**Hand-over after the visit: battery backup for a storage array**

The customer's array loses its write cache if the mains fails. They want a plug-in battery module that feeds the 12 V bus while the cache is copied to flash. A second module keeps the array safe during a swap, so a technician must change ours in the running machine.

**Supply**
- 650 W for 50 s, at 11.2 to 12.6 V at any load.
- Air at up to 35 °C; the host draws 1 l/s through the module, front to back.
- Transport down to -40 °C, with the transport tests that apply to its energy store. Any plastic housing to UL 94 V-0.

**Handling**
- One hand, no tools. It locks by itself when home and releases with 15 N at most.
- It withstands a 130 N tug while locked.
- 1.2 kg at most, and no more than 25 mm in front of the bay, because of the door.
- A status light shows at the front.
- Offered upside down, it must make no contact.

**The bay (fixed)**
- 68 wide and 42.5 mm high at the front. Guides at the back suit a body 64.5 x 40 mm, with 1.3 mm play at each side and 2 mm above. The body's rear lies 436 mm behind its front.
- Right wall: latch slot 17 mm high, centred 20.6 mm above the floor, front edge 3.8 mm behind the body's front.
- Two 4 mm pins, 49 mm apart and 27 mm up, ahead of the socket.
- The socket takes a 1.6 mm card edge, 50 mm wide, underside 4.4 mm up, key 15.24 mm off centre. Its body is 55 mm wide, reaches 10 mm up and enters the module by 11 mm.

**Business**
- 50,000 a year, at a works cost of €120.
- We are battery pack builders. Nobody here solders once cells are in place, and our moulding cells have no labour for hand-placed inserts.

# The design

**Power decides, energy hardly matters**

The host needs 650 W for 50 s, or 32.5 kJ. I design for 730 W and 60 s: 62 A at 11.8 V.

Supercapacitors are the first candidate. A common 350 F, 2.7 V can of 33 x 62 mm holds 1.3 kJ, so at least 26 are needed. Two do not fit side by side in a 64.5 mm body, and laid crosswise, at 33 mm each, 26 still take 0.86 m. Lithium cells it is, and I choose iron phosphate 26650s: 2.5 Ah, rated for 50 A.

Four in series could feed the bus directly. But they stand at about 14 V when full, above the 12.6 V limit, and 650 W draws 49 A at their nominal 13.2 V, more as they sag. Eight in series give 26.4 V and about 32 A under load. A bought step-down converter then holds 11.8 V. The pack stores 66 Wh, far more than one backup takes.

**Fitting eight cells into a flat body**

A 65 mm cell cannot stand in 40 mm. Lying lengthwise, two cells at a pitch of 29 mm take 55 mm of the 60.1 mm between the sides. Four such pairs, 78 mm apart, fill the front 335 mm. The converter and card edge take the rear.

The current runs forward through the left cells and back through the right ones, so both poles end just ahead of the converter. One heavy-copper, six-layer board lies under the cells and the converter. Its rear edge is the connector itself, which saves a separate plug-in card and its cable.

**Joining live cells without solder**

Each pair sits in two moulded holders, glued with silicone. Every cell end gets a nickel-plated copper link, laser welded. Its foot is welded to a copper terminal or bridge that was reflowed on the board earlier, so no iron comes near a cell. The link's leg is 22 x 0.3 mm: 32 A / 6.6 mm² = 4.8 A/mm². Round the weld I estimate 8 A/mm².

The links are stamped, and the terminals and front bridge blanked. All terminals are 10 mm long, so the feet land on them whatever the cells' length. Film covers the links at the pack's two ends; elsewhere each link faces one at its own potential.

**Heat is stored first and carried off later**

The cells lose an estimated 77 W in a backup. At about 1 J/gK their 608 g warm by 77 x 60 / 608 = 8 K. The converter loses 22 W, or 1.3 kJ, into itself and a 34 g extruded aluminium sink. Afterwards about 11 W must leave. At a 15 K rise that takes 0.6 l/s, less than the host draws. Air enters the grille, follows the valleys between the cells, passes the fins and leaves through the rear wall. A failed cell vents the same way.

**A housing that is also the handle**

A folded steel case would need lining against the cells and a separate handle. Two PC-ABS V0 mouldings insulate by themselves, and each carries half of the handle. That serves the cost aim: no handle to buy or fit. Thread-forming screws avoid inserts.

The halves meet in a lap seam 25.7 mm up. Floor and roof are 2.2 mm, sides 1.8 to 2.1 mm. Moulding asks for draft, even walls and cored bosses, with slides for the side holes and rear openings.

The handle reaches 22.5 mm forward. A screw ties its halves into a closed frame. I size it for 150 N. With the bar's ends taken as clamped, the moment is 150 x 35.5 / 8 = 666 Nmm. On a neck of 7.3 x 4.5 mm that is 27 MPa, plus 2 MPa of tension. A finger behind the wing pulls 7.6 mm off centre and adds 14 MPa. The total of 43 MPa stays below the roughly 55 MPa at which PC-ABS yields.

**A latch that cannot be forgotten**

A thumbscrew needs no tool, but it can be left half turned. A spring bolt locks by itself. Its nylon tongue stands 3.8 mm out of the right side, with a 32 degree ramp behind and a square front. The orange button moves it 4.4 mm, which leaves the tip 0.4 to 0.6 mm inside the drafted side wall.

The spring gives 0.93 N/mm x 4 mm = 3.7 N at rest and 7.8 N at full stroke. With friction I expect 12 N at the thumb.

Under a tug the bay pushes the tongue rearward. The notch in the side wall supports it at rest, but the ramp leaves that notch as the bolt slides. A pillar in the lower shell therefore backs the bolt at every position.

The grille is 0.8 mm stainless steel, stamped. It guides the bolt, and a bent tab is both spring seat and stop. Extruded collars take its M2.5 screws, again without inserts.

**Finding the host blind**

The bay's play is √(1.3² + 2²) = 2.4 mm on the diagonal. Blunt 4 mm pins therefore need funnels of at least 4 + 2 x 2.4 = 8.8 mm at the rear wall's face. At 7 mm they would take pins only 1.5 mm off centre: enough for a module that rests on the bay's floor, at most 1.3 mm off, but 0.9 mm short for one lifted to the limit. I make them 9 mm wide. The rear vents are 4.2 mm wide, which leaves 1.4 mm of wall beside the funnels. The pins centre the module, and only then does the socket meet the card. Upside down, the pins meet solid wall 13 mm from the module's floor.

**Order of assembly**

1. Glue the cells into their holders and weld on the links.
2. Reflow the board, solder the thermistors, glue on the heat sink and test.
3. Screw the four groups to the board, weld the feet and stick on the end films.
4. Lower the pack over the lower shell's posts.
5. Build grille, bolt, spring, button, light pipe and labels as one unit and lower it in.
6. Stick foam pads under the roof, close the case and drive the screws.

**Check against the brief**

- *650 W for 50 s, 11.2 to 12.6 V:* met by rating, with 730 W for 60 s at 11.8 V; to be tested at the connector.
- *35 °C air, 1 l/s:* met by calculation, with 0.6 l/s needed. Long backups end when the cells reach 55 °C.
- *-40 °C:* to be tested. Over 60 K and 390 mm the shell shrinks about 1.3 mm more than the board. The gap at the latch's pillar is 1.4 mm. At the front post the difference is 1.0 mm, against a clearance of 1.1 mm. Both are tight spots: moulding tolerances must be added and the gaps widened to suit.
- *Transport tests:* for lithium cells these are UN 38.3; to be tested. Holders and squeezed pads restrain the cells.
- *V-0 housing:* both shells are PC-ABS V0; the grade must be listed so at 0.7 mm, the lap's thinnest edge. The small light pipe is plain PC.
- *One hand, no tools:* met, the thumb slides the button while a finger pulls.
- *Self-locking:* not shown. The tongue clears the slot's front edge by 0.2 mm, and the grille's screw holes alone allow as much shift. It must sit further back.
- *Swap in the running array:* contact sequence and inrush current are still to be worked out.
- *15 N release:* 12 N estimated; to be tested.
- *130 N tug:* met by calculation at the handle. The grille, at an estimated 115 MPa under 150 N, is to be tested with the latch and the pillar behind it. That pillar and the 2.2 mm floor and roof behind the necks still need a calculation.
- *1.2 kg:* met, 1.08 kg.
- *25 mm in front:* met, 22.5 mm at the handle.
- *Status light:* met. An LED at the board's front edge shines into a light pipe in the grille, 2.1 mm ahead of it.
- *Upside down:* met, the pins stop on solid wall.
- *Bay, size:* met. The screw heads make the module 67.2 mm wide and 42.1 mm high, in 68 x 42.5 mm.
- *Bay, pins:* met at nominal size only. The funnels take (9 - 4) / 2 = 2.5 mm, against 2.4 mm on the diagonal. If the tolerances exceed the 0.1 mm left, the funnels must grow.
- *Bay, socket:* met. The card matches, and the mouth of 56 x 10.5 x 12 mm takes the body of 55 x 10 x 11 mm.
- *No solder near cells, no inserts:* met, soldering ends with step 2.
- *50,000 a year:* suits moulding and stamping; the welding time has yet to be planned.
- *€120:* not costed. The moulded-in handle, card edge and standard cells serve it.

Some weak spots remain. A thumb pressed straight into the button may bend the grille at an estimated 65 N. This stays open: the sheet needs stiffening or a stop behind it. Until then the module is to be pushed home by its handle. Held level on its side by the handle, the module takes the necks to about half of yield. The collars give only 1.65 mm of thread, all that the sheet yields.

design.py (build123d, millimetres) builds the pieces and their assembly, and ends with product, the parts list, where each made piece names the folder of its shop programs.

FILE: design.py
"""Hot-swap battery backup module for a storage array: eight iron-phosphate cells in series and a step-down converter, 11.8 V at 62 A for 60 s."""
from math import radians, tan

from build123d import *


# Shell. x = 0 is its middle, y = 0 its front.
WIDTH, HEIGHT = 64.5, 40
LENGTH = 436
DECK, INNER = 2.2, 60.1  # floor and roof; the room between the sides there
SEAM, LAP, LIP = 25.7, 2, 0.9
DRAFT, CORE_DRAFT = 1, 0.5
PLAY, CORNER_R, ROOT_R = 0.2, 0.7, 0.5
WIDE_PLAY = 0.3  # where the tolerances of several pieces add up
POST_D, POST_TOP, WELL_D, WELL_WALL, WELL_FLOOR, RIB = 6, 10.6, 6, 1.4, 2, 1.2

# Rear end. The bay leads the shell, then the host's two pins lead the funnels, and last its socket enters the mouth and meets the card.
NOSE, NOSE_ANGLE, MOUTH_W, MOUTH_H, MOUTH_DEPTH = 1.5, 30, 56, 10.5, 12
REAR_WALL, REAR_VENT, REAR_BAR, REAR_GRID, REAR_VENT_Z = 2.2, (4.2, 11.2), 1.3, (7, 2), 24.3
FUNNEL_X, FUNNEL_Z, FUNNEL_D, FUNNEL_DEPTH, PIN_BORE = 24.5, 27, 11.2, 3.8, 4.3  # 9 wide at the wall's face, for pins of 4; upside down they meet the wall

# Handle: half of it is moulded with each shell.
HANDLE_X, HANDLE_W, HANDLE_ROOT, HANDLE_BEVEL = -2, 7.6, 3.5, 3.3
REACH, BAR, BEVEL_DEPTH, WING_T, GUSSET = 22.5, 9.2, 2.2, 2.4, 3
NECK_RIB, NECK_END = 2.3, 2.4  # doubles each arm, and runs on into the shell
WING_X, WING_STEP, WING_H = -13.4, -8.9, 18.4
TIE, TIE_WELL, TIE_GRIP, TIE_FLOOR = (HANDLE_X, -16.9), 4.5, 7.6, 2.5  # screw through both halves

# Grille
SHEET, BEND_R = 0.8, 0.8
BEND = SHEET + BEND_R
GRILLE_W, GRILLE_H = INNER - PLAY, HEIGHT - 2 * DECK - WIDE_PLAY
GRILLE_Z = HEIGHT - DECK - GRILLE_H / 2  # its top flange lies on the roof
GRILLE_Y, FLANGE, FOOT, SCREW_Y, COLLAR_H = 3, 12, 5.5, 11.5, 0.85
VENT_W, VENT_H, TOP_VENT_H, WEB, VENT_R = 3.8, 5.3, 3.6, 1.2, 0.3
VENT_X, VENT_Z, COLUMNS, ROWS, OPEN_COLUMNS = -25.5, 8.2, 11, 4, 7
SLOT_X, SLOT, SLOT_R = 23.75, (4, 11), 0.5
TOP_SCREWS = [(k - 1.5) * 16.7 for k in range(4)]
SIDE_SCREW_Z, SIDE_SEAT, SEAT_D = 8, 31.5, 5.4  # from the floor and from the roof, on a spot face
LABEL_Z, LABEL_H, LABEL_T = 5.45, 5.5, 0.1
PART_LABEL_X, PART_LABEL_W, SERIAL_LABEL_X, SERIAL_LABEL_W = -12.9, 19, 15.9, 27.8
LIGHT_Z, LIGHT_HEAD = 6.1, (5.1, 3.7, 0.5)
LIGHT = (4, 2.2)  # the hole under the head is low enough to leave a web to the vent

# Latch
LATCH_Z = VENT_Z + 2 * VENT_H + 1.5 * WEB
WINDOW_X, WINDOW_H = VENT_X + OPEN_COLUMNS * (VENT_W + WEB) - VENT_W / 2, 2 * VENT_H + WEB
TONGUE_OUT, TONGUE_H, TONGUE_R, BOLT_H = 3.8, 15.6, 2.5, 19.2
STROKE, GLIDE = 4.4, 0.2
BOLT_TAIL, BOLT_SHOULDER, BOLT_T, BOLT_DEPTH, BOLT_RIB, RAMP = 10, 29.2, 2, 7.6, 1.6, 32
STEM = (4.4, 5)
STEM_X = WINDOW_X + STROKE
TAB_X, TAB_W, TAB_DEPTH, NOTCH_DEPTH = STEM_X + STEM[0], 6, 7.6, 3.4  # spring seat and stop
SPRING_D, SPRING_WIRE, SPRING_COILS, SPRING_FITTED, SPRING_FREE = 4, 0.45, 10, 12, 16
SPRING_BORE = SPRING_D + 2 * PLAY
SPRING_SEAT = TAB_X + SHEET + SPRING_FITTED
SPRING_BACK = BOLT_T + PLAY + SPRING_BORE / 2
BORE_MOUTH = TAB_X + SHEET + STROKE + WIDE_PLAY
BOLT_Y = GRILLE_Y + SHEET + GLIDE
GUIDE_X, GUIDE_W, GUIDE_WEB = 24.5, 2.2, 1.8  # pillar behind the bolt
BUTTON_X, BUTTON, BUTTON_R, RIDGE_W, ARROW_X, ARROW = 13.7, (10.2, 18.7), 1.2, 2.9, 13.4, 3.4
CAP, RIDGE_H, SOCKET, SOCKET_DEPTH, SOCKET_WALL, CROSS_SCREW = 2.2, 1.5, (8.6, 17.6), 6.5, 2.2, 3.3
STEM_L = SHEET + 2 * GLIDE + SOCKET_DEPTH  # the stem bottoms in the socket, which sets the play on the grille

# Cell groups: two cells side by side, the left one with plus to the front, so that a group is right either way round.
# The current runs forward through the left cells, over the bridge and back through the right ones.
CELL_D, CELL_PITCH, CELL_Z = 26, 29, 22
CELL_L, CELL_OVER, CELL_BORE = 65, 0.7, 26.6  # the longest cell is so much longer; the bore takes the thickest
FIRST_GAP, GROUP_PITCH = 23.5, 78
GAPS_Y = [FIRST_GAP + k * GROUP_PITCH for k in range(5)]
GROUPS_Y = [y + GROUP_PITCH / 2 for y in GAPS_Y[:-1]]
CELLS = [(side * CELL_PITCH / 2, 0) for side in (-1, 1)]
HOLDER_DEPTH, HOLDER_WALL, HOLDER_LIP, HOLDER_EYE = 8, 1.3, 0.9, 9.8  # the eye centres the link's dimple
HOLDER_BOSS, HOLDER_PILOT, BOSS_CORE_D, BOSS_CORE_Y = 4.8, 5.7, 3.2, -7.6
SPOKES, SPOKE_GAP, SPOKE_L, INSULATOR_D = 12, 2.4, 2.8, 21
LINK_T, LINK_W, LINK_HEAD, LINK_SHOULDER, LINK_FOOT, LINK_R, LINK_CORNER, DIMPLE = 0.3, 22, (9, 7.5), -2, 4.6, 0.5, 2, 7
TERMINAL_L, TERMINAL_T = 10, 0.8
FILM, PAD = 0.25, (40, 30, 4)  # the pad at its free thickness, which the cells squeeze by 30%
GROUP_END = CELL_L / 2 + HOLDER_LIP
DIMPLE_H = HOLDER_LIP + WIDE_PLAY  # it reaches the shorter cell of a pair before the link meets the holder
LINK_END = CELL_L / 2 + DIMPLE_H

# Board, with the card edge that is the rear connector: the host's own, on a pitch of 2.54
BOARD_Z, BOARD_T, BOARD_W, BOARD_FRONT, BOARD_REAR = 4.4, 1.6, 55, 9.5, LENGTH - MOUTH_DEPTH - 1
CARD_W, CARD_END, CARD_BEVEL, CARD_BEVEL_DEPTH, CARD_PITCH = 50, LENGTH - 1, 20, 1.1, 2.54
KEY_X, KEY = 6 * CARD_PITCH, (2, 10)
BOARD_TOP = BOARD_Z + BOARD_T
LINK_DROP = CELL_Z - BOARD_TOP - TERMINAL_T
HOLDERS_Y = [y + end * (GROUP_END - HOLDER_DEPTH / 2) for y in GROUPS_Y for end in (-1, 1)]
POSTS = [(0, y) for y in (*GAPS_Y[1:], LENGTH - 35)]
POST_SLIPS = (0.9, 0.6, 0.6, 0, 0)  # each way, in the board's slots; only the last two posts locate it lengthwise
PIPE_GAP, PILLAR_GAP = 1.8, 1.4  # in front of the board, for the shell to shrink in the cold
THERMISTORS = [(-CELL_PITCH / 2, GROUPS_Y[3] + 20), (CELL_PITCH / 2, GROUPS_Y[1] + 20)]  # the first on the warmest group
BEAD, BEAD_L, LEAD_PITCH, LEAD_HOLE, LEAD_OUT = 2.6, 5, 1.8, 0.7, 0.8
LED, LED_BACK = (2.1, 1, 0.6), 0.3  # looks forward into the light pipe, from just behind the board's edge

# Converter and its heat sink, in the air behind the cells
CONVERTER, CONVERTER_Y = (36, 32, 8), GAPS_Y[-1] + 43
FINS, FIN_PITCH, FIN_T, FIN_H, SINK_BASE = 10, 5.6, 1.4, 18, 2.8

# Screws: thread, clearance hole, pilot hole
M, M_CLEAR = 2.5, 2.9
M_HEAD_D, M_HEAD_H = 5, 2.1  # ISO 7045
SMALL, SMALL_CLEAR, SMALL_PILOT = 2.2, 2.5, 1.8
LARGE, LARGE_CLEAR, LARGE_PILOT = 2.9, 3.3, 2.4


def lean(height, angle=CORE_DRAFT):
    return height * tan(radians(angle))


def facing(x, y, z):
    """The place of a piece whose own z points out of the module's face."""
    return Location((x, y, z), (90, 0, 0))


def side_screws(*heights):
    return [Location((side * SIDE_SEAT, SCREW_Y, z), (0, side * 90, 0)) for side in (-1, 1) for z in heights]


def vents():
    """Middle x, middle z and height of each vent. The latch takes the right end of the two middle rows."""
    return [(VENT_X + column * (VENT_W + WEB), VENT_Z + row * (VENT_H + WEB) + high / 2, high)
            for row, high in enumerate([VENT_H] * (ROWS - 1) + [TOP_VENT_H])
            for column in range(OPEN_COLUMNS if row in (1, 2) else COLUMNS)]


def room():
    """The inside of a shell half that lies on its deck."""
    with BuildPart() as space:
        with BuildSketch(Plane.XZ.offset(3 * REACH)) as section:
            with Locations((0, DECK)):
                Trapezoid(INNER + 2 * lean(2 * HEIGHT), 2 * HEIGHT, 90 - CORE_DRAFT, rotation=180, align=(Align.CENTER, Align.MAX))
            fillet(section.vertices().group_by(Axis.Y)[0], ROOT_R)
        extrude(amount=-2 * LENGTH)
    return space.part


def bar_back():
    """The finger's side of the handle in y and z: the arm thickens toward the bar, which rises to mid-height."""
    y = BAR - REACH + lean(HEIGHT / 2 - DECK - GUSSET)
    return [(-HANDLE_ROOT, DECK), (-HANDLE_ROOT - lean(NECK_RIB, 5), DECK + NECK_RIB), (y, DECK + GUSSET), (BAR - REACH, HEIGHT / 2)]


def handle_half():
    """Arm, bar and wing, from the deck to mid-height."""
    mid, left = HEIGHT / 2, HANDLE_X - HANDLE_W / 2
    with BuildPart() as handle:
        with BuildSketch(Plane.YZ.offset(WING_X)):
            Polygon((-REACH + BEVEL_DEPTH, 0), (1, 0), (1, DECK), *bar_back(), (-REACH, mid),
                    (lean(mid - HANDLE_BEVEL) - REACH, HANDLE_BEVEL), align=None)
        extrude(amount=WIDTH / 2)
        with BuildSketch(Plane.XY.offset(mid)):
            with Locations((HANDLE_X, 0)):
                Rectangle(HANDLE_W, 3 * REACH)
        extrude(amount=-mid, taper=CORE_DRAFT, mode=Mode.INTERSECT)
        with BuildPart():
            with BuildSketch(Plane.XY.offset(mid)):
                with Locations((WING_X, -REACH)):
                    Rectangle(left + 1 - WING_X, WING_T, align=Align.MIN)
            extrude(amount=HANDLE_BEVEL - mid, taper=CORE_DRAFT)
            with BuildSketch(Plane.XZ):
                edge = mid - WING_H / 2
                Polygon((WING_X, edge), (WING_STEP, edge), (HANDLE_X, edge - HANDLE_X + WING_STEP), (HANDLE_X, mid), (WING_X, mid), align=None)
            extrude(amount=REACH, mode=Mode.INTERSECT)
        face = handle.faces().filter_by(lambda f: f.normal_at().Y < -0.99).sort_by(SortBy.AREA)[-1]
        chamfer(face.edges().filter_by_position(Axis.Z, HANDLE_BEVEL + 0.1, mid), 0.3)
    return handle.part


def shell_half(rim):
    """What both halves share, lying on the deck and open upward to the rim."""
    with BuildPart() as half:
        with BuildSketch(Plane.XY.offset(rim)) as plan:
            Rectangle(WIDTH, LENGTH, align=(Align.CENTER, Align.MIN))
            chamfer(plan.vertices().group_by(Axis.Y)[-1], 0.8)  # lead-in to the bay
        extrude(amount=-rim, taper=DRAFT)
        fillet(half.edges().filter_by(Axis.Y).group_by(Axis.Z)[0], CORNER_R)
        with BuildSketch(Plane.YZ):  # the same on floor and roof
            Polygon((LENGTH - NOSE / lean(1, NOSE_ANGLE), 0), (LENGTH, 0), (LENGTH, NOSE), align=None)
        extrude(amount=WIDTH, both=True, mode=Mode.SUBTRACT)
        add(room(), mode=Mode.SUBTRACT)
        add(handle_half())
        with BuildSketch() as root:
            with Locations((HANDLE_X, lean(rim, DRAFT))):
                Rectangle(HANDLE_W + 2 * HANDLE_ROOT, 1, align=(Align.CENTER, Align.MIN))
                Rectangle(HANDLE_W - 2 * lean(HEIGHT / 2 - DECK), 2 * HANDLE_ROOT, align=(Align.CENTER, Align.MAX))
            fillet(root.vertices().group_by(Axis.Y)[1].sort_by(Axis.X)[1:3], HANDLE_ROOT)
        extrude(amount=DECK)
        with BuildSketch(Plane.XY.offset(DECK)):
            with Locations((HANDLE_X, NECK_END)):
                Rectangle(HANDLE_W - 2 * lean(HEIGHT / 2 - DECK), NECK_END + HANDLE_ROOT + 1, align=(Align.CENTER, Align.MAX))
        extrude(amount=NECK_RIB, taper=DRAFT)
        with Locations(*side_screws(SIDE_SCREW_Z)):
            Cylinder(SEAT_D / 2, 1, align=(Align.CENTER, Align.CENTER, Align.MIN), mode=Mode.SUBTRACT)
            Hole(M_CLEAR / 2, DECK)
    return half.part


def tongue_notch():
    with BuildPart() as notch:
        with BuildSketch(Plane.XY.offset(SEAM)) as mouth:
            with Locations((WIDTH / 2, BOLT_Y + BOLT_DEPTH / 2)):
                Rectangle(10, BOLT_DEPTH + 2 * (WIDE_PLAY + lean(SEAM - LATCH_Z)))
        for side, draft_angle in ((-1, CORE_DRAFT), (1, 0)):
            extrude(mouth.sketch, LATCH_Z + side * (TONGUE_H / 2 + WIDE_PLAY) - SEAM, taper=draft_angle)
    return notch.part


def make_lower_shell():
    with BuildPart() as shell:
        add(shell_half(SEAM))
        with BuildSketch(Plane.XZ):  # inner lips of the lap seam, tapered to lead in
            inside, outside, top = INNER / 2 + lean(SEAM - DECK), WIDTH / 2 - LIP - PLAY, SEAM + LAP - 0.1
            Polygon((inside, SEAM), (outside, SEAM), (outside - lean(LAP, 5), top), (inside, top), align=None)
            mirror(about=Plane.YZ)
        extrude(amount=lean(SEAM, DRAFT) - LENGTH)
        with BuildSketch():  # the floor is open for the host's socket
            with Locations((0, LENGTH)):
                RectangleRounded(MOUTH_W, 2 * MOUTH_DEPTH, 1)
        extrude(amount=DECK, taper=DRAFT, mode=Mode.SUBTRACT)
        with BuildSketch(Plane.XY.offset(DECK)):  # the pillar backs the bolt over its whole stroke; its web passes behind the grille's flange
            front, web = BOLT_Y + BOLT_DEPTH + GLIDE / 2, GRILLE_Y + FLANGE + WIDE_PLAY
            with Locations((GUIDE_X, web + GUIDE_WEB)):
                Rectangle(GUIDE_W, web + GUIDE_WEB - front, align=(Align.MIN, Align.MAX))
                Rectangle(INNER / 2 + 1 - GUIDE_X, GUIDE_WEB, align=(Align.MIN, Align.MAX))
        extrude(amount=SEAM - DECK, taper=CORE_DRAFT)
        with BuildSketch(Plane.XY.offset(DECK)):  # posts that locate the board and take the case screws
            with Locations(*POSTS):
                Circle(POST_D / 2)
        extrude(amount=POST_TOP - DECK, taper=CORE_DRAFT)
        rims = shell.edges(Select.LAST).filter_by(GeomType.CIRCLE).group_by(Axis.Z)
        fillet(rims[0] + rims[-1], ROOT_R)
        with BuildSketch(Plane.XY.offset(DECK)):  # sills under the board, behind the converter and at the card edge
            with Locations(POSTS[-1], (0, BOARD_REAR - RIB)):
                Rectangle(INNER + 1, RIB + 0.4)
        extrude(amount=BOARD_Z - DECK)
        with Locations(*[(x, y, POST_TOP) for x, y in POSTS]):
            Hole(LARGE_PILOT / 2, POST_TOP - DECK)
        with BuildSketch(Plane.XY.offset(HEIGHT / 2 - TIE_GRIP)):  # the bar is cored out from below
            with Locations(TIE):
                Circle(TIE_WELL / 2)
        extrude(amount=TIE_GRIP - HEIGHT / 2, taper=-CORE_DRAFT, mode=Mode.SUBTRACT)
        with Locations((*TIE, HEIGHT / 2)):
            Hole(SMALL_PILOT / 2, TIE_GRIP)
        add(tongue_notch(), mode=Mode.SUBTRACT)
    return shell.part


def rear_vents():
    with BuildPart() as windows:
        with BuildSketch(Plane.XZ.offset(2 * REAR_WALL - LENGTH)):
            with Locations((0, REAR_VENT_Z)):
                with GridLocations(REAR_VENT[0] + REAR_BAR, REAR_VENT[1] + REAR_BAR, *REAR_GRID):
                    RectangleRounded(*REAR_VENT, 0.5)
        extrude(amount=-2 * REAR_WALL)
    return windows.part


def funnels():
    with BuildPart() as bores:
        with Locations(*[Location((side * FUNNEL_X, LENGTH, FUNNEL_Z), (-90, 0, 0)) for side in (-1, 1)]):
            Cone(PIN_BORE / 2, FUNNEL_D / 2, FUNNEL_DEPTH, align=(Align.CENTER, Align.CENTER, Align.MAX))
            Cylinder(PIN_BORE / 2, 2 * REAR_WALL + 1, align=(Align.CENTER, Align.CENTER, Align.MAX))
    return bores.part


def screw_wells():
    """The hollows in the upper half that take the heads of the case and handle screws."""
    with BuildPart() as wells:
        for places, floor, d in ((POSTS, POST_TOP + WELL_FLOOR, WELL_D), ([TIE], HEIGHT / 2 + TIE_FLOOR, TIE_WELL)):
            with BuildSketch(Plane.XY.offset(floor)):
                with Locations(*places):
                    Circle(d / 2)
            extrude(amount=HEIGHT - floor, taper=-CORE_DRAFT)
    return wells.part


def make_upper_shell():
    roof = Plane.XY.offset(HEIGHT - DECK)
    with BuildPart() as shell:
        add(shell_half(HEIGHT - SEAM).mirror(Plane.XY.offset(HEIGHT / 2)))
        with BuildSketch(Plane.XY.offset(SEAM)):  # rebate of the lap seam
            Rectangle(WIDTH - 2 * LIP, LENGTH, align=(Align.CENTER, Align.MIN))
        extrude(amount=LAP, mode=Mode.SUBTRACT)
        for wide, down_to in ((INNER + 1, SEAM + LAP), (INNER + PLAY, MOUTH_H)):  # rear wall
            with BuildSketch(roof):
                with Locations((0, LENGTH - REAR_WALL)):
                    Rectangle(wide, REAR_WALL)
            extrude(amount=down_to - roof.origin.Z, taper=CORE_DRAFT)
        with BuildSketch(roof):
            with Locations(*[(side * FUNNEL_X, LENGTH - 1.5 * REAR_WALL) for side in (-1, 1)]):
                Rectangle(PIN_BORE + 2 * WELL_WALL, REAR_WALL)
        extrude(amount=FUNNEL_Z - PIN_BORE / 2 - WELL_WALL - roof.origin.Z, taper=CORE_DRAFT)
        add([rear_vents(), funnels()], mode=Mode.SUBTRACT)
        with BuildSketch(Plane.XY.offset(POST_TOP)):
            with Locations(*POSTS):
                Circle(WELL_D / 2 + WELL_WALL)
        extrude(amount=roof.origin.Z - POST_TOP, taper=-CORE_DRAFT)
        fillet(shell.edges(Select.LAST).group_by(Axis.Z)[-1], ROOT_R)
        with BuildSketch(Plane.XY.offset(POST_TOP)):  # the last well goes on round its post and holds the board down
            with Locations(POSTS[-1]):
                Circle(WELL_D / 2 + WELL_WALL)
                Circle(POST_D / 2 + PLAY, mode=Mode.SUBTRACT)
        extrude(amount=BOARD_TOP + 0.1 - POST_TOP, taper=CORE_DRAFT)
        add(screw_wells(), mode=Mode.SUBTRACT)
        for places, d in ((POSTS, LARGE_CLEAR), ([TIE], SMALL_CLEAR), ([(x, SCREW_Y) for x in TOP_SCREWS], M_CLEAR)):
            with Locations(*[(x, y, HEIGHT) for x, y in places]):
                Hole(d / 2, HEIGHT)
        add(tongue_notch(), mode=Mode.SUBTRACT)
    return shell.part


def flange(length, depth, screws=()):
    """A flange along y, bent back from x = 0 of the face toward +x, with tapped collars on its inside."""
    with BuildPart() as leaf:
        with BuildSketch(Plane.XZ):
            with Locations((0, -BEND)):
                Circle(BEND)
                Circle(BEND_R, mode=Mode.SUBTRACT)
                Rectangle(BEND, BEND, align=Align.MIN, mode=Mode.INTERSECT)
            with Locations((BEND_R, -depth)):
                Rectangle(SHEET, depth - BEND, align=Align.MIN)
        extrude(amount=length / 2, both=True)
        for y in screws:
            with Locations(Location((BEND, y, GRILLE_Y - SCREW_Y), (0, 90, 0))):
                Cylinder((M + SHEET) / 2, SHEET + COLLAR_H, align=(Align.CENTER, Align.CENTER, Align.MAX))
                Hole(M / 2, SHEET + COLLAR_H)
    return leaf.part


def make_grille():
    """The face lies in z = 0; x and y are the module's x and z."""
    wide, high, mid = GRILLE_W - 2 * BEND, GRILLE_H - 2 * BEND, GRILLE_Z
    right = [z - mid for z in (SIDE_SCREW_Z, HEIGHT - SIDE_SCREW_Z)]
    with BuildPart() as grille:
        with BuildSketch():
            with Locations((0, mid)):
                Rectangle(wide, high)  # the bends leave the corners open
            for x, z, h in vents():
                with Locations((x, z)):
                    RectangleRounded(VENT_W, h, VENT_R, mode=Mode.SUBTRACT)
            with Locations((WINDOW_X, LATCH_Z)):
                RectangleRounded(TAB_X + BEND - WINDOW_X, WINDOW_H, VENT_R, align=(Align.MIN, Align.CENTER), mode=Mode.SUBTRACT)
            with Locations((SLOT_X, LATCH_Z)):
                RectangleRounded(*SLOT, SLOT_R, mode=Mode.SUBTRACT)
            with Locations((VENT_X, LIGHT_Z)):
                RectangleRounded(*LIGHT, SLOT_R, mode=Mode.SUBTRACT)
        extrude(amount=-SHEET)
        for place, turn, length, depth, screws in (((wide / 2, mid), 0, high, FLANGE, right), ((-wide / 2, mid), 180, high, FLANGE, [-z for z in right]),
                                                   ((0, mid + high / 2), 90, wide, FLANGE, TOP_SCREWS), ((0, mid - high / 2), -90, wide, FOOT, ()),
                                                   ((TAB_X + BEND, LATCH_Z), 180, TAB_W, TAB_DEPTH, ())):
            add(Location(place, turn) * flange(length, depth, screws))
        with Locations((wide / 2, LATCH_Z)):  # the right flange is notched for the bolt
            for depth, h in ((NOTCH_DEPTH, BOLT_H), (FLANGE, TONGUE_H)):
                Box(BEND, h + 2 * PLAY, depth, align=(Align.MIN, Align.CENTER, Align.MAX), mode=Mode.SUBTRACT)
    return grille.part

def make_latch_bolt():
    """The front lies in z = 0, the latch's axis in y = 0."""
    tip, left = WIDTH / 2 + TONGUE_OUT, (Align.MIN, Align.CENTER)
    with BuildPart() as bolt:
        with BuildSketch() as tongue:
            with Locations((BORE_MOUTH, 0)):
                Rectangle(tip - BORE_MOUTH, TONGUE_H, align=left)
            fillet(tongue.vertices().group_by(Axis.X)[-1], TONGUE_R)
        extrude(amount=-BOLT_DEPTH, taper=CORE_DRAFT)
        with BuildSketch(Plane.XY.offset(-BOLT_T)):  # cored out to three ribs and the spring's housing
            with Locations((BOLT_TAIL, 0)):
                Rectangle(tip, TONGUE_H - 2 * BOLT_RIB, align=left)
                Rectangle(tip, BOLT_RIB, align=left, mode=Mode.SUBTRACT)
                Rectangle(SPRING_SEAT + RIB - BOLT_TAIL, SPRING_BORE + 2 * RIB, align=left, mode=Mode.SUBTRACT)
        extrude(amount=-BOLT_DEPTH, taper=-CORE_DRAFT, mode=Mode.SUBTRACT)
        with BuildSketch(Plane.XZ):  # lead-in ramp
            Polygon((tip, -1), (tip - lean(BOLT_DEPTH, RAMP), -1 - BOLT_DEPTH), (tip, -1 - BOLT_DEPTH), align=None)
        extrude(amount=TONGUE_H, both=True, mode=Mode.SUBTRACT)
        with BuildSketch():  # plate, with the slot for the grille's tab
            with Locations((BOLT_TAIL, 0)):
                RectangleRounded(BOLT_SHOULDER - BOLT_TAIL, BOLT_H, 0.5, align=left)
            with Locations((TAB_X, 0)):
                Rectangle(BORE_MOUTH - TAB_X, TAB_W + 2 * PLAY, align=left, mode=Mode.SUBTRACT)
        extrude(amount=-BOLT_T)
        with BuildSketch():  # stem for the button; its fins run in the grille's window
            with Locations((STEM_X, 0)):
                Rectangle(*STEM, align=left)
                Rectangle(BOLT_RIB, WINDOW_H - 2 * PLAY, align=left)
        extrude(amount=STEM_L, taper=CORE_DRAFT)
        for x, z, d, deep in ((SPRING_SEAT, -SPRING_BACK, SPRING_BORE, SPRING_SEAT - BORE_MOUTH),
                              (TAB_X, SHEET + 2 * GLIDE + CROSS_SCREW, SMALL_PILOT, STEM[0])):
            with BuildSketch(Plane.YZ.offset(x)):
                with Locations((0, z)):
                    Circle(d / 2)
            extrude(amount=-deep, mode=Mode.SUBTRACT)
    return bolt.part


def make_button():
    """The socket's end, which rides on the grille, lies in z = 0."""
    top, edge, left = SOCKET_DEPTH + CAP, BUTTON_X - BUTTON[0] / 2, (Align.MIN, Align.CENTER)
    with BuildPart() as button:
        with BuildSketch(Plane.XY.offset(SOCKET_DEPTH)):
            with Locations((BUTTON_X, 0)):
                RectangleRounded(*BUTTON, BUTTON_R)
        extrude(amount=CAP + RIDGE_H, taper=DRAFT)
        with BuildSketch(Plane.XZ):  # the face rises to a finger edge at the left
            Polygon((edge + RIDGE_W, top), (WIDTH, top), (WIDTH, top + RIDGE_H), (edge, top + RIDGE_H), align=None)
        extrude(amount=BUTTON[1], both=True, mode=Mode.SUBTRACT)
        rim = button.edges().filter_by_position(Axis.Z, top - 0.01, top + RIDGE_H)
        fillet(rim - rim.filter_by(Axis.Y).filter_by_position(Axis.X, edge + 1, BUTTON_X), 0.4)
        with BuildSketch(Plane.XY.offset(top)):  # arrow
            Polygon((ARROW_X, 0), (ARROW_X + ARROW, -ARROW / 2), (ARROW_X + ARROW, ARROW / 2), align=None)
        extrude(amount=-0.3, taper=20, mode=Mode.SUBTRACT)
        with BuildSketch(Plane.XY.offset(SOCKET_DEPTH)):
            with Locations((STEM_X - SOCKET_WALL, 0)):
                RectangleRounded(*SOCKET, 0.8, align=left)
        extrude(amount=-SOCKET_DEPTH, taper=CORE_DRAFT)
        with BuildSketch():
            with Locations((STEM_X, 0)):
                Rectangle(STEM[0] + 0.6, WINDOW_H - PLAY, align=left)
        extrude(amount=SOCKET_DEPTH, taper=CORE_DRAFT, mode=Mode.SUBTRACT)
        with Locations((STEM_X - 1, 0, CROSS_SCREW)):
            Cylinder(SMALL_CLEAR / 2, 2 * SOCKET_WALL, rotation=(0, 90, 0), mode=Mode.SUBTRACT)
    return button.part


def make_spring():
    with BuildPart() as spring:
        with BuildSketch():
            Circle(SPRING_D / 2)
            Circle(SPRING_D / 2 - SPRING_WIRE, mode=Mode.SUBTRACT)
        extrude(amount=SPRING_FITTED)
    return spring.part


def make_light_pipe():
    with BuildPart() as pipe:
        with BuildSketch():
            RectangleRounded(*LIGHT_HEAD[:2], 0.8)
        extrude(amount=LIGHT_HEAD[2])
        with BuildSketch():
            RectangleRounded(*LIGHT, SLOT_R)
            offset(amount=-PLAY / 2)
        extrude(amount=GRILLE_Y + PIPE_GAP - BOARD_FRONT, taper=DRAFT)
    return pipe.part


def label(width):
    with BuildPart() as sticker:
        with BuildSketch():
            RectangleRounded(width, LABEL_H, 0.9)
        extrude(amount=LABEL_T)
    return sticker.part


def make_part_label():
    return label(PART_LABEL_W)


def make_serial_label():
    return label(SERIAL_LABEL_W)


def make_holder():
    """The outer face lies in z = 0, the cells' axes in y = 0; the cells come from +z."""
    bore, down = CELL_BORE / 2, (Align.CENTER, Align.MAX)
    with BuildPart() as holder:
        with BuildSketch() as outline:
            with Locations(*CELLS):
                Circle(bore + HOLDER_WALL)
                Rectangle(HOLDER_BOSS, CELL_Z - BOARD_TOP, align=down)  # feet on the board
                Rectangle(HOLDER_BOSS, HEIGHT - DECK - PLAY - CELL_Z, align=(Align.CENTER, Align.MIN))  # crowns under the roof
            Rectangle(HOLDER_BOSS, CELL_Z - BOARD_TOP, align=down)
            with GridLocations(INNER - 2 * PLAY - HOLDER_WALL, 0, 2, 1):  # legs on the shell's floor
                Rectangle(HOLDER_WALL, CELL_Z - DECK, align=down)
            on_rings = outline.vertices().filter_by(lambda v: min((v.center() - c).length for c in CELLS) < bore + HOLDER_WALL + 0.01)
            fillet(on_rings.filter_by(lambda v: abs(v.Y) > 1), 0.6)  # crotches
        extrude(amount=HOLDER_DEPTH)
        draft(holder.faces().filter_by(Plane.XY, reverse=True), Plane.XY, DRAFT)
        with BuildSketch(Plane.XY.offset(HOLDER_LIP)):
            with Locations(*CELLS):
                Circle(bore)
        extrude(amount=HOLDER_DEPTH, taper=-DRAFT, mode=Mode.SUBTRACT)
        with BuildSketch():  # the boss is cored out
            with Locations((0, BOSS_CORE_Y)):
                Circle(BOSS_CORE_D / 2)
        extrude(amount=HOLDER_DEPTH, taper=-DRAFT, mode=Mode.SUBTRACT)
        with BuildSketch():  # eyes for the welds, and gaps between the spokes
            with Locations(*CELLS):
                Circle(HOLDER_EYE / 2)
                with PolarLocations(bore - 0.1 - SPOKE_L / 2, SPOKES, 180 / SPOKES):
                    Rectangle(SPOKE_L, SPOKE_GAP)
        extrude(amount=HOLDER_LIP, mode=Mode.SUBTRACT)
        with Locations(Location((0, BOARD_TOP - CELL_Z, HOLDER_DEPTH / 2), (90, 0, 0))):
            Hole(SMALL_PILOT / 2, HOLDER_PILOT)
    return holder.part


def make_link():
    """The cell's axis is z, and the foot points away from the cell."""
    bend = LINK_R + LINK_T
    with BuildPart() as link:
        with BuildSketch() as leg:
            half = [(LINK_W / 2, bend - LINK_DROP), (LINK_W / 2, LINK_SHOULDER), (LINK_HEAD[0] / 2, LINK_HEAD[1])]
            Polygon(*half, *[(-x, y) for x, y in reversed(half)], align=None)
            fillet(leg.vertices().filter_by(lambda v: v.Y >= LINK_SHOULDER), LINK_CORNER)
        extrude(amount=LINK_T)
        with BuildSketch(Plane.YZ):
            with Locations((bend - LINK_DROP, bend)):
                Circle(bend)
                Circle(LINK_R, mode=Mode.SUBTRACT)
                Rectangle(bend, bend, align=Align.MAX, mode=Mode.INTERSECT)
            with Locations((-LINK_DROP, bend)):
                Rectangle(LINK_T, LINK_FOOT - bend, align=Align.MIN)
        extrude(amount=LINK_W / 2, both=True)
        for z, mode in ((0, Mode.ADD), (LINK_T, Mode.SUBTRACT)):  # the dimple reaches the cell's end
            with Locations((0, 0, z)):
                Cone(DIMPLE / 2, DIMPLE / 2 + DIMPLE_H, DIMPLE_H, align=(Align.CENTER, Align.CENTER, Align.MAX), mode=mode)
    return link.part


def weld_plate(width):
    """Reflowed on the board with its parts, before any cell is there. The links' feet land anywhere on it."""
    with BuildPart() as plate:
        with BuildSketch():
            RectangleRounded(width, TERMINAL_L, 1)
        extrude(amount=TERMINAL_T)
    return plate.part


def make_terminal():
    return weld_plate(LINK_W)


def make_bridge():
    return weld_plate(CELL_PITCH + LINK_W)


def make_insulator():
    with BuildPart() as film:
        with BuildSketch() as outline:
            Circle(INSULATOR_D / 2)
            with Locations((0, LINK_SHOULDER + 1)):
                Rectangle(LINK_W + 1, LINK_DROP + LINK_SHOULDER, align=(Align.CENTER, Align.MAX))
            fillet(outline.vertices().filter_by(lambda v: abs(v.X) > LINK_W / 2), 0.5)
        extrude(amount=FILM)
    return film.part


def make_pad():
    with BuildPart() as pad:
        with BuildSketch():
            RectangleRounded(*PAD[:2], 2)
        extrude(amount=-PAD[2])
    return pad.part


def board_outline():
    with BuildSketch() as outline:
        with Locations((0, BOARD_FRONT)):
            Rectangle(BOARD_W, BOARD_REAR - BOARD_FRONT, align=(Align.CENTER, Align.MIN))
            Rectangle(CARD_W, CARD_END - BOARD_FRONT, align=(Align.CENTER, Align.MIN))
        with Locations((GUIDE_X - 1, GRILLE_Y + FLANGE + WIDE_PLAY + GUIDE_WEB + PILLAR_GAP)):  # room for the bolt's pillar
            Rectangle(BOARD_W, BOARD_W, align=(Align.MIN, Align.MAX), mode=Mode.SUBTRACT)
        chamfer(outline.vertices().group_by(Axis.Y)[-1], 1)
        fillet(outline.vertices().filter_by_position(Axis.Y, 0, BOARD_REAR), 1)
        with Locations((KEY_X, CARD_END)):
            SlotOverall(2 * KEY[1], KEY[0], rotation=90, mode=Mode.SUBTRACT)
        chamfer(outline.vertices().group_by(Axis.Y)[-1].sort_by(Axis.X)[1:3], 0.6)
    return outline.sketch


def board_holes():
    """y, width and length of the holes along the board's middle. Each rear holder has a slot, for the cells' length."""
    return ([(y, POST_D + 2 * PLAY, POST_D + 2 * PLAY + 2 * slip) for (_, y), slip in zip(POSTS, POST_SLIPS)]
            + [(y, SMALL_CLEAR, SMALL_CLEAR + 2 * CELL_OVER * (k % 2)) for k, y in enumerate(HOLDERS_Y)])


def make_board():
    with BuildPart() as board:
        with BuildSketch():
            add(board_outline())
            for y, wide, long in board_holes():
                with Locations((0, y)):
                    if long > wide:
                        SlotOverall(long, wide, rotation=90, mode=Mode.SUBTRACT)
                    else:
                        Circle(wide / 2, mode=Mode.SUBTRACT)
            with Locations(*[(x, y + side * LEAD_PITCH / 2) for x, y in THERMISTORS for side in (-1, 1)]):
                Circle(LEAD_HOLE / 2, mode=Mode.SUBTRACT)
        extrude(amount=BOARD_T)
        with BuildSketch(Plane.YZ):  # bevels of the card edge
            for z, way in ((0, 1), (BOARD_T, -1)):
                Polygon((CARD_END - CARD_BEVEL_DEPTH, z), (CARD_END, z), (CARD_END, z + way * lean(CARD_BEVEL_DEPTH, CARD_BEVEL)), align=None)
        extrude(amount=CARD_W, both=True, mode=Mode.SUBTRACT)
    return board.part


def make_cell():
    with BuildPart() as cell:
        Cylinder(CELL_D / 2, CELL_L)
        fillet(cell.edges().filter_by(GeomType.CIRCLE), 0.6)
        with BuildSketch(Plane.XY.offset(-CELL_L / 2)):  # the gap round the plus terminal
            Circle(7.5)
            Circle(5.5, mode=Mode.SUBTRACT)
        extrude(amount=0.6, mode=Mode.SUBTRACT)
    return cell.part


def make_thermistor():
    with BuildPart() as thermistor:
        Cylinder(BEAD / 2, BEAD_L, rotation=(90, 0, 0))
        fillet(thermistor.edges().filter_by(GeomType.CIRCLE), 0.8)
        with GridLocations(0, LEAD_PITCH, 1, 2):
            Cylinder(0.2, CELL_Z - CELL_D / 2 - BEAD / 2 - BOARD_Z + LEAD_OUT, align=(Align.CENTER, Align.CENTER, Align.MAX))
    return thermistor.part


def make_led():
    with BuildPart() as led:
        Box(*LED, align=(Align.CENTER, Align.MIN, Align.MIN))
    return led.part


def make_converter():
    with BuildPart() as converter:
        Box(*CONVERTER, align=(Align.CENTER, Align.CENTER, Align.MIN))
    return converter.part


def make_heat_sink():
    with BuildPart() as sink:
        with BuildSketch(Plane.XZ) as section:
            Rectangle((FINS - 1) * FIN_PITCH + FIN_T, SINK_BASE, align=(Align.CENTER, Align.MIN))
            with GridLocations(FIN_PITCH, 0, FINS, 1):
                Rectangle(FIN_T, SINK_BASE + FIN_H, align=(Align.CENTER, Align.MIN))
            fillet(section.vertices(), 0.6)
        extrude(amount=CONVERTER[1] / 2, both=True)
    return sink.part


def make_screw(d, length, head_d, head_h, point=0.3):
    """A pan head with a cross recess; the shank points to -z."""
    with BuildPart() as screw:
        Cylinder(head_d / 2, head_h, align=(Align.CENTER, Align.CENTER, Align.MIN))
        fillet(screw.edges().sort_by(Axis.Z)[-1], head_h / 2)
        Cylinder(d / 2, length, align=(Align.CENTER, Align.CENTER, Align.MAX))
        chamfer(screw.edges().sort_by(Axis.Z)[0], point)
        with BuildSketch(Plane.XY.offset(head_h)):
            Rectangle(d, d / 4)
            Rectangle(d / 4, d)
        extrude(amount=-head_h / 2, mode=Mode.SUBTRACT)
    return screw.part


if __name__ == "__main__":
    holder, link, insulator, cell, pad, thermistor = make_holder(), make_link(), make_insulator(), make_cell(), make_pad(), make_thermistor()
    terminal = make_terminal()
    grille_screw, small_screw = make_screw(M, 4, M_HEAD_D, M_HEAD_H), make_screw(SMALL, 6.5, 4.2, 1.8, 0.7)
    handle_screw, case_screw = make_screw(SMALL, 9.5, 4.2, 1.8, 0.7), make_screw(LARGE, 9.5, 5.5, 2.4, 0.9)
    ends = [facing(0, y, CELL_Z) * Rot(0, turn, 0) for y in GROUPS_Y for turn in (0, 180)]
    on_cells = [facing(x, y, CELL_Z) * Rot(0, turn, 0) * Pos(0, 0, LINK_END) for y in GROUPS_Y for x, _ in CELLS for turn in (0, 180)]
    outermost = (1, 3, 14, 16)  # the links at the pack's two ends; each of the others faces one at its own potential
    round_grille = [Pos(x, SCREW_Y, HEIGHT) for x in TOP_SCREWS] + side_screws(SIDE_SCREW_Z, HEIGHT - SIDE_SCREW_Z)
    on_tab = (TAB_X + SHEET, BOLT_Y + SPRING_BACK, LATCH_Z)
    assembly = Compound(children=[
        Location() * make_lower_shell(),  # Lower shell-1
        Location() * make_upper_shell(),  # Upper shell-1
        facing(0, GRILLE_Y, 0) * make_grille(),  # Grille-1
        facing(0, BOLT_Y, LATCH_Z) * make_latch_bolt(),  # Latch bolt-1
        facing(0, GRILLE_Y - GLIDE, LATCH_Z) * make_button(),  # Button-1
        Location(on_tab, (0, 90, 0)) * make_spring(),  # Spring-1
        facing(VENT_X, GRILLE_Y, LIGHT_Z) * make_light_pipe(),  # Light pipe-1
        facing(PART_LABEL_X, GRILLE_Y, LABEL_Z) * make_part_label(),  # Part label-1
        facing(SERIAL_LABEL_X, GRILLE_Y, LABEL_Z) * make_serial_label(),  # Serial label-1
        Pos(0, 0, BOARD_Z) * make_board(),  # Board-1
        Pos(0, CONVERTER_Y, BOARD_TOP) * make_converter(),  # Converter-1
        Pos(0, CONVERTER_Y, BOARD_TOP + CONVERTER[2]) * make_heat_sink(),  # Heat sink-1
        Pos(0, GAPS_Y[0], BOARD_TOP) * make_bridge(),  # Bridge-1
        Pos(VENT_X, BOARD_FRONT + LED_BACK, BOARD_TOP) * make_led(),  # LED-1
        *[Pos(x, y, BOARD_TOP) * terminal for y in GAPS_Y[1:] for x, _ in CELLS],  # Terminal
        *[facing(x, y, CELL_Z) * Rot(0, 180 if x < 0 else 0, 0) * cell for y in GROUPS_Y for x, _ in CELLS],  # Cell
        *[end * Pos(0, 0, GROUP_END) * Rot(0, 180, 0) * holder for end in ends],  # Holder
        *[place * link for place in on_cells],  # Link
        *[on_cells[k - 1] * Pos(0, 0, LINK_T) * insulator for k in outermost],  # Insulator
        *[Pos(0, y, HEIGHT - DECK) * pad for y in GROUPS_Y],  # Pad
        *[Pos(x, y, CELL_Z - CELL_D / 2 - BEAD / 2) * thermistor for x, y in THERMISTORS],  # Thermistor
        *[place * grille_screw for place in round_grille],  # Grille screw
        *[Location((0, y, BOARD_Z), (180, 0, 0)) * small_screw for y in HOLDERS_Y],  # Board screw
        *[Pos(x, y, POST_TOP + WELL_FLOOR) * case_screw for x, y in POSTS],  # Case screw
        Pos(*TIE, HEIGHT / 2 + TIE_FLOOR) * handle_screw,  # Handle screw-1
        Location((STEM_X - SOCKET_WALL, GRILLE_Y - GLIDE - CROSS_SCREW, LATCH_Z), (0, -90, 0)) * small_screw,  # Button screw-1
    ])

    def copies(name, count, first=1):
        return [f"{name}-{k}" for k in range(first, first + count)]

    def put(names, way, travel):
        return {"put": names, "from": way, "travel": travel}

    UP, DOWN, FRONT, REAR, LEFT, RIGHT = [0, 0, 1], [0, 0, -1], [0, -1, 0], [0, 1, 0], [-1, 0, 0], [1, 0, 0]
    BLACK = "#252527 plastic"
    groups = range(1, 2 * len(GROUPS_Y), 2)  # the first copy of each group's pairs
    plates = ["Bridge-1", "Bridge-1", *copies("Terminal", 8)]  # left and right, from the front
    soldered = ["Converter-1", "LED-1", *plates[1:], *copies("Thermistor", 2)]
    PACK_AMPS = 32
    product = {
        "name": "Storage array battery backup module",
        "yearly": 50000,
        "part_of": "storage array",
        "pieces": {
            "Lower shell": {"folder": "lower_shell", "material": "PC-ABS V0", "finish": BLACK},
            "Upper shell": {"folder": "upper_shell", "material": "PC-ABS V0", "finish": BLACK},
            "Grille": {"folder": "grille", "material": "stainless steel 304", "finish": "stainless steel"},
            "Latch bolt": {"folder": "latch_bolt", "material": "PA6 V0", "finish": BLACK},
            "Button": {"folder": "button", "material": "PC-ABS V0", "finish": "#d05a28 plastic"},
            "Spring": {"folder": "spring", "material": "spring steel", "finish": "blackened steel"},
            "Light pipe": {"folder": "light_pipe", "material": "PC", "finish": "translucent grey"},
            "Part label": {"folder": "part_label", "material": "PET", "finish": "white plastic"},
            "Serial label": {"folder": "serial_label", "material": "PET", "finish": "white plastic"},
            "Board": {"folder": "board", "material": "FR4", "finish": "green plastic"},
            "Heat sink": {"folder": "heat_sink", "material": "aluminium 6063-T6", "finish": "aluminium"},
            "Holder": {"folder": "holder", "material": "PC-ABS V0", "finish": BLACK},
            "Link": {"folder": "link", "material": "copper", "finish": "nickel"},
            "Terminal": {"folder": "terminal", "material": "copper", "finish": "copper"},
            "Bridge": {"folder": "bridge", "material": "copper", "finish": "copper"},
            "Insulator": {"folder": "insulator", "material": "PC V0", "finish": BLACK},
            "Pad": {"folder": "pad", "material": "foam", "finish": "black foam"},  # a V0 grade
            "Cell": {"bought": "lithium iron phosphate cell 26650, 3.3 V 2.5 Ah 50 A", "material": "nickel-plated steel", "finish": "#3f7a45 plastic", "grams": 76},
            "Converter": {"bought": "step-down converter module, 18-32 V in, 11.8 V 62 A out, 22 W loss", "finish": "black plastic", "grams": 30},
            "Thermistor": {"bought": "NTC bead thermistor 10k", "finish": "black plastic", "grams": 0.1},
            "LED": {"bought": "side-view LED, green, 2.1 x 1 x 0.6 mm", "finish": "white plastic", "grams": 0.01},
            "Grille screw": {"bought": "ISO7045 M2.5x4"},  # with a locking patch on the thread
            "Board screw": {"bought": "TAPPING 2.2x6.5"},
            "Button screw": {"bought": "TAPPING 2.2x6.5"},
            "Handle screw": {"bought": "TAPPING 2.2x9.5"},
            "Case screw": {"bought": "TAPPING 2.9x9.5"},
        },
        "bodies": {"module": ["Lower shell-1"], "bolt": ["Latch bolt-1", "Button-1", "Button screw-1"]},
        "joins": [
            *[[f"Link-{2 * k - 1 + end}", other, "weld"] for k in range(1, 9) for end in (0, 1)  # laser spots in the dimple and along the foot
              for other in (f"Cell-{k}", plates[k - 1 + 2 * end])],
            *[[name, "Board-1", "solder"] for name in soldered],
            ["Heat sink-1", "Converter-1", "glue"],  # heat-conducting epoxy
            *[[cell, holder, "glue"] for k in groups for cell in copies("Cell", 2, k) for holder in copies("Holder", 2, k)],  # silicone fills the bores
            *[[film, f"Link-{k}", "glue"] for film, k in zip(copies("Insulator", 4), outermost)],
            *[[name, "Upper shell-1", "glue"] for name in copies("Pad", 4)],
            *[[name, "Grille-1", "glue"] for name in ("Part label-1", "Serial label-1")],  # adhesive backing
            ["Light pipe-1", "Grille-1", "glue"],  # a drop of clear UV adhesive round its stem
            ["Thermistor-1", "Cell-7", "glue"], ["Thermistor-2", "Cell-4", "glue"],
        ],
        "joints": [{"name": "latch", "type": "slide", "on": "module", "moves": "bolt", "at": on_tab, "axis": LEFT, "range": [0, STROKE]}],
        "stops": [{"joint": "latch", "at": at, "between": ["Latch bolt-1", "Grille-1"]} for at in (0, STROKE)],
        "springs": [{"copy": "Spring-1", "from": ["module", on_tab], "to": ["bolt", (SPRING_SEAT, *on_tab[1:])]}],

        "order": [
            *[{"group": f"cells {k}", "steps": [
                {"put": [f"Holder-{k}"]}, put(copies("Cell", 2, k), REAR, 15), put([f"Holder-{k + 1}"], REAR, 15),
                put([f"Link-{2 * k - 1}", f"Link-{2 * k + 1}"], FRONT, 10), put([f"Link-{2 * k}", f"Link-{2 * k + 2}"], REAR, 10)]} for k in groups],
            {"group": "pack", "steps": [
                {"put": ["Board-1"]}, put(soldered, UP, 10), put(["Heat sink-1"], UP, 10), *[put([f"@cells {k}"], UP, 40) for k in groups],
                put(copies("Board screw", 8), DOWN, 10), put(copies("Insulator", 2), FRONT, 10), put(copies("Insulator", 2, 3), REAR, 10)]},
            {"group": "latch", "steps": [{"put": ["Latch bolt-1"]}, put(["Spring-1"], LEFT, 25)]},
            {"group": "face", "steps": [
                {"put": ["Grille-1"]}, put(["@latch"], REAR, 25), put(["Button-1"], FRONT, 15), put(["Button screw-1"], LEFT, 10),
                put(["Light pipe-1"], FRONT, 10), put(["Part label-1", "Serial label-1"], FRONT, 10)]},
            {"group": "cover", "steps": [{"put": ["Upper shell-1"]}, put(copies("Pad", 4), DOWN, 35)]},
            {"put": ["Lower shell-1"]}, put(["@pack"], UP, 40), put(["@face"], UP, 40), put(["@cover"], UP, 40),
            put(copies("Case screw", len(POSTS)) + ["Handle screw-1"] + copies("Grille screw", 4), UP, 40),
            put(copies("Grille screw", 2, 5), LEFT, 10), put(copies("Grille screw", 2, 7), RIGHT, 10),
        ],
        "show": [{"light": True, "seconds": 1.5}, {"move": {"latch": STROKE}, "seconds": 1.5}, {"move": {"latch": 0}, "seconds": 0.5},
                 {"move": {"latch": STROKE}, "seconds": 1.5}, {"move": {"latch": 0}, "seconds": 1}],
        "spec": {
            "size": [SIDE_SEAT + M_HEAD_H + WIDTH / 2 + TONGUE_OUT, LENGTH + REACH, HEIGHT + M_HEAD_H], "grams": 1080,
            "volts": 11.8, "watts": 730,  # regulated from no load to 62 A, for 60 s; cells at 55 C end a longer backup
            "swap": {"pull": FRONT, "grip": "Upper shell-1", "release": "latch", "tools": False},  # the grip is half of each shell
            "air": {"in": FRONT, "watts": 11, "rise": 15},  # a backup loses 110 W for 60 s, warms the cells by 8 K, and is carried off in ten minutes
            "amps": {name: PACK_AMPS for name in copies("Link", 16) + plates[1:]},
            "loads": [*[{"on": name, "newtons": 150 / 2, "way": FRONT, "at": [HANDLE_X, BAR - REACH, HEIGHT / 2 + dz]}  # one pull on the tied halves
                        for name, dz in (("Lower shell-1", -2), ("Upper shell-1", 2))],
                      {"on": "Latch bolt-1", "newtons": 150, "way": REAR, "at": [WIDTH / 2 + TONGUE_OUT / 2, BOLT_Y, LATCH_Z]}],
        },
    }
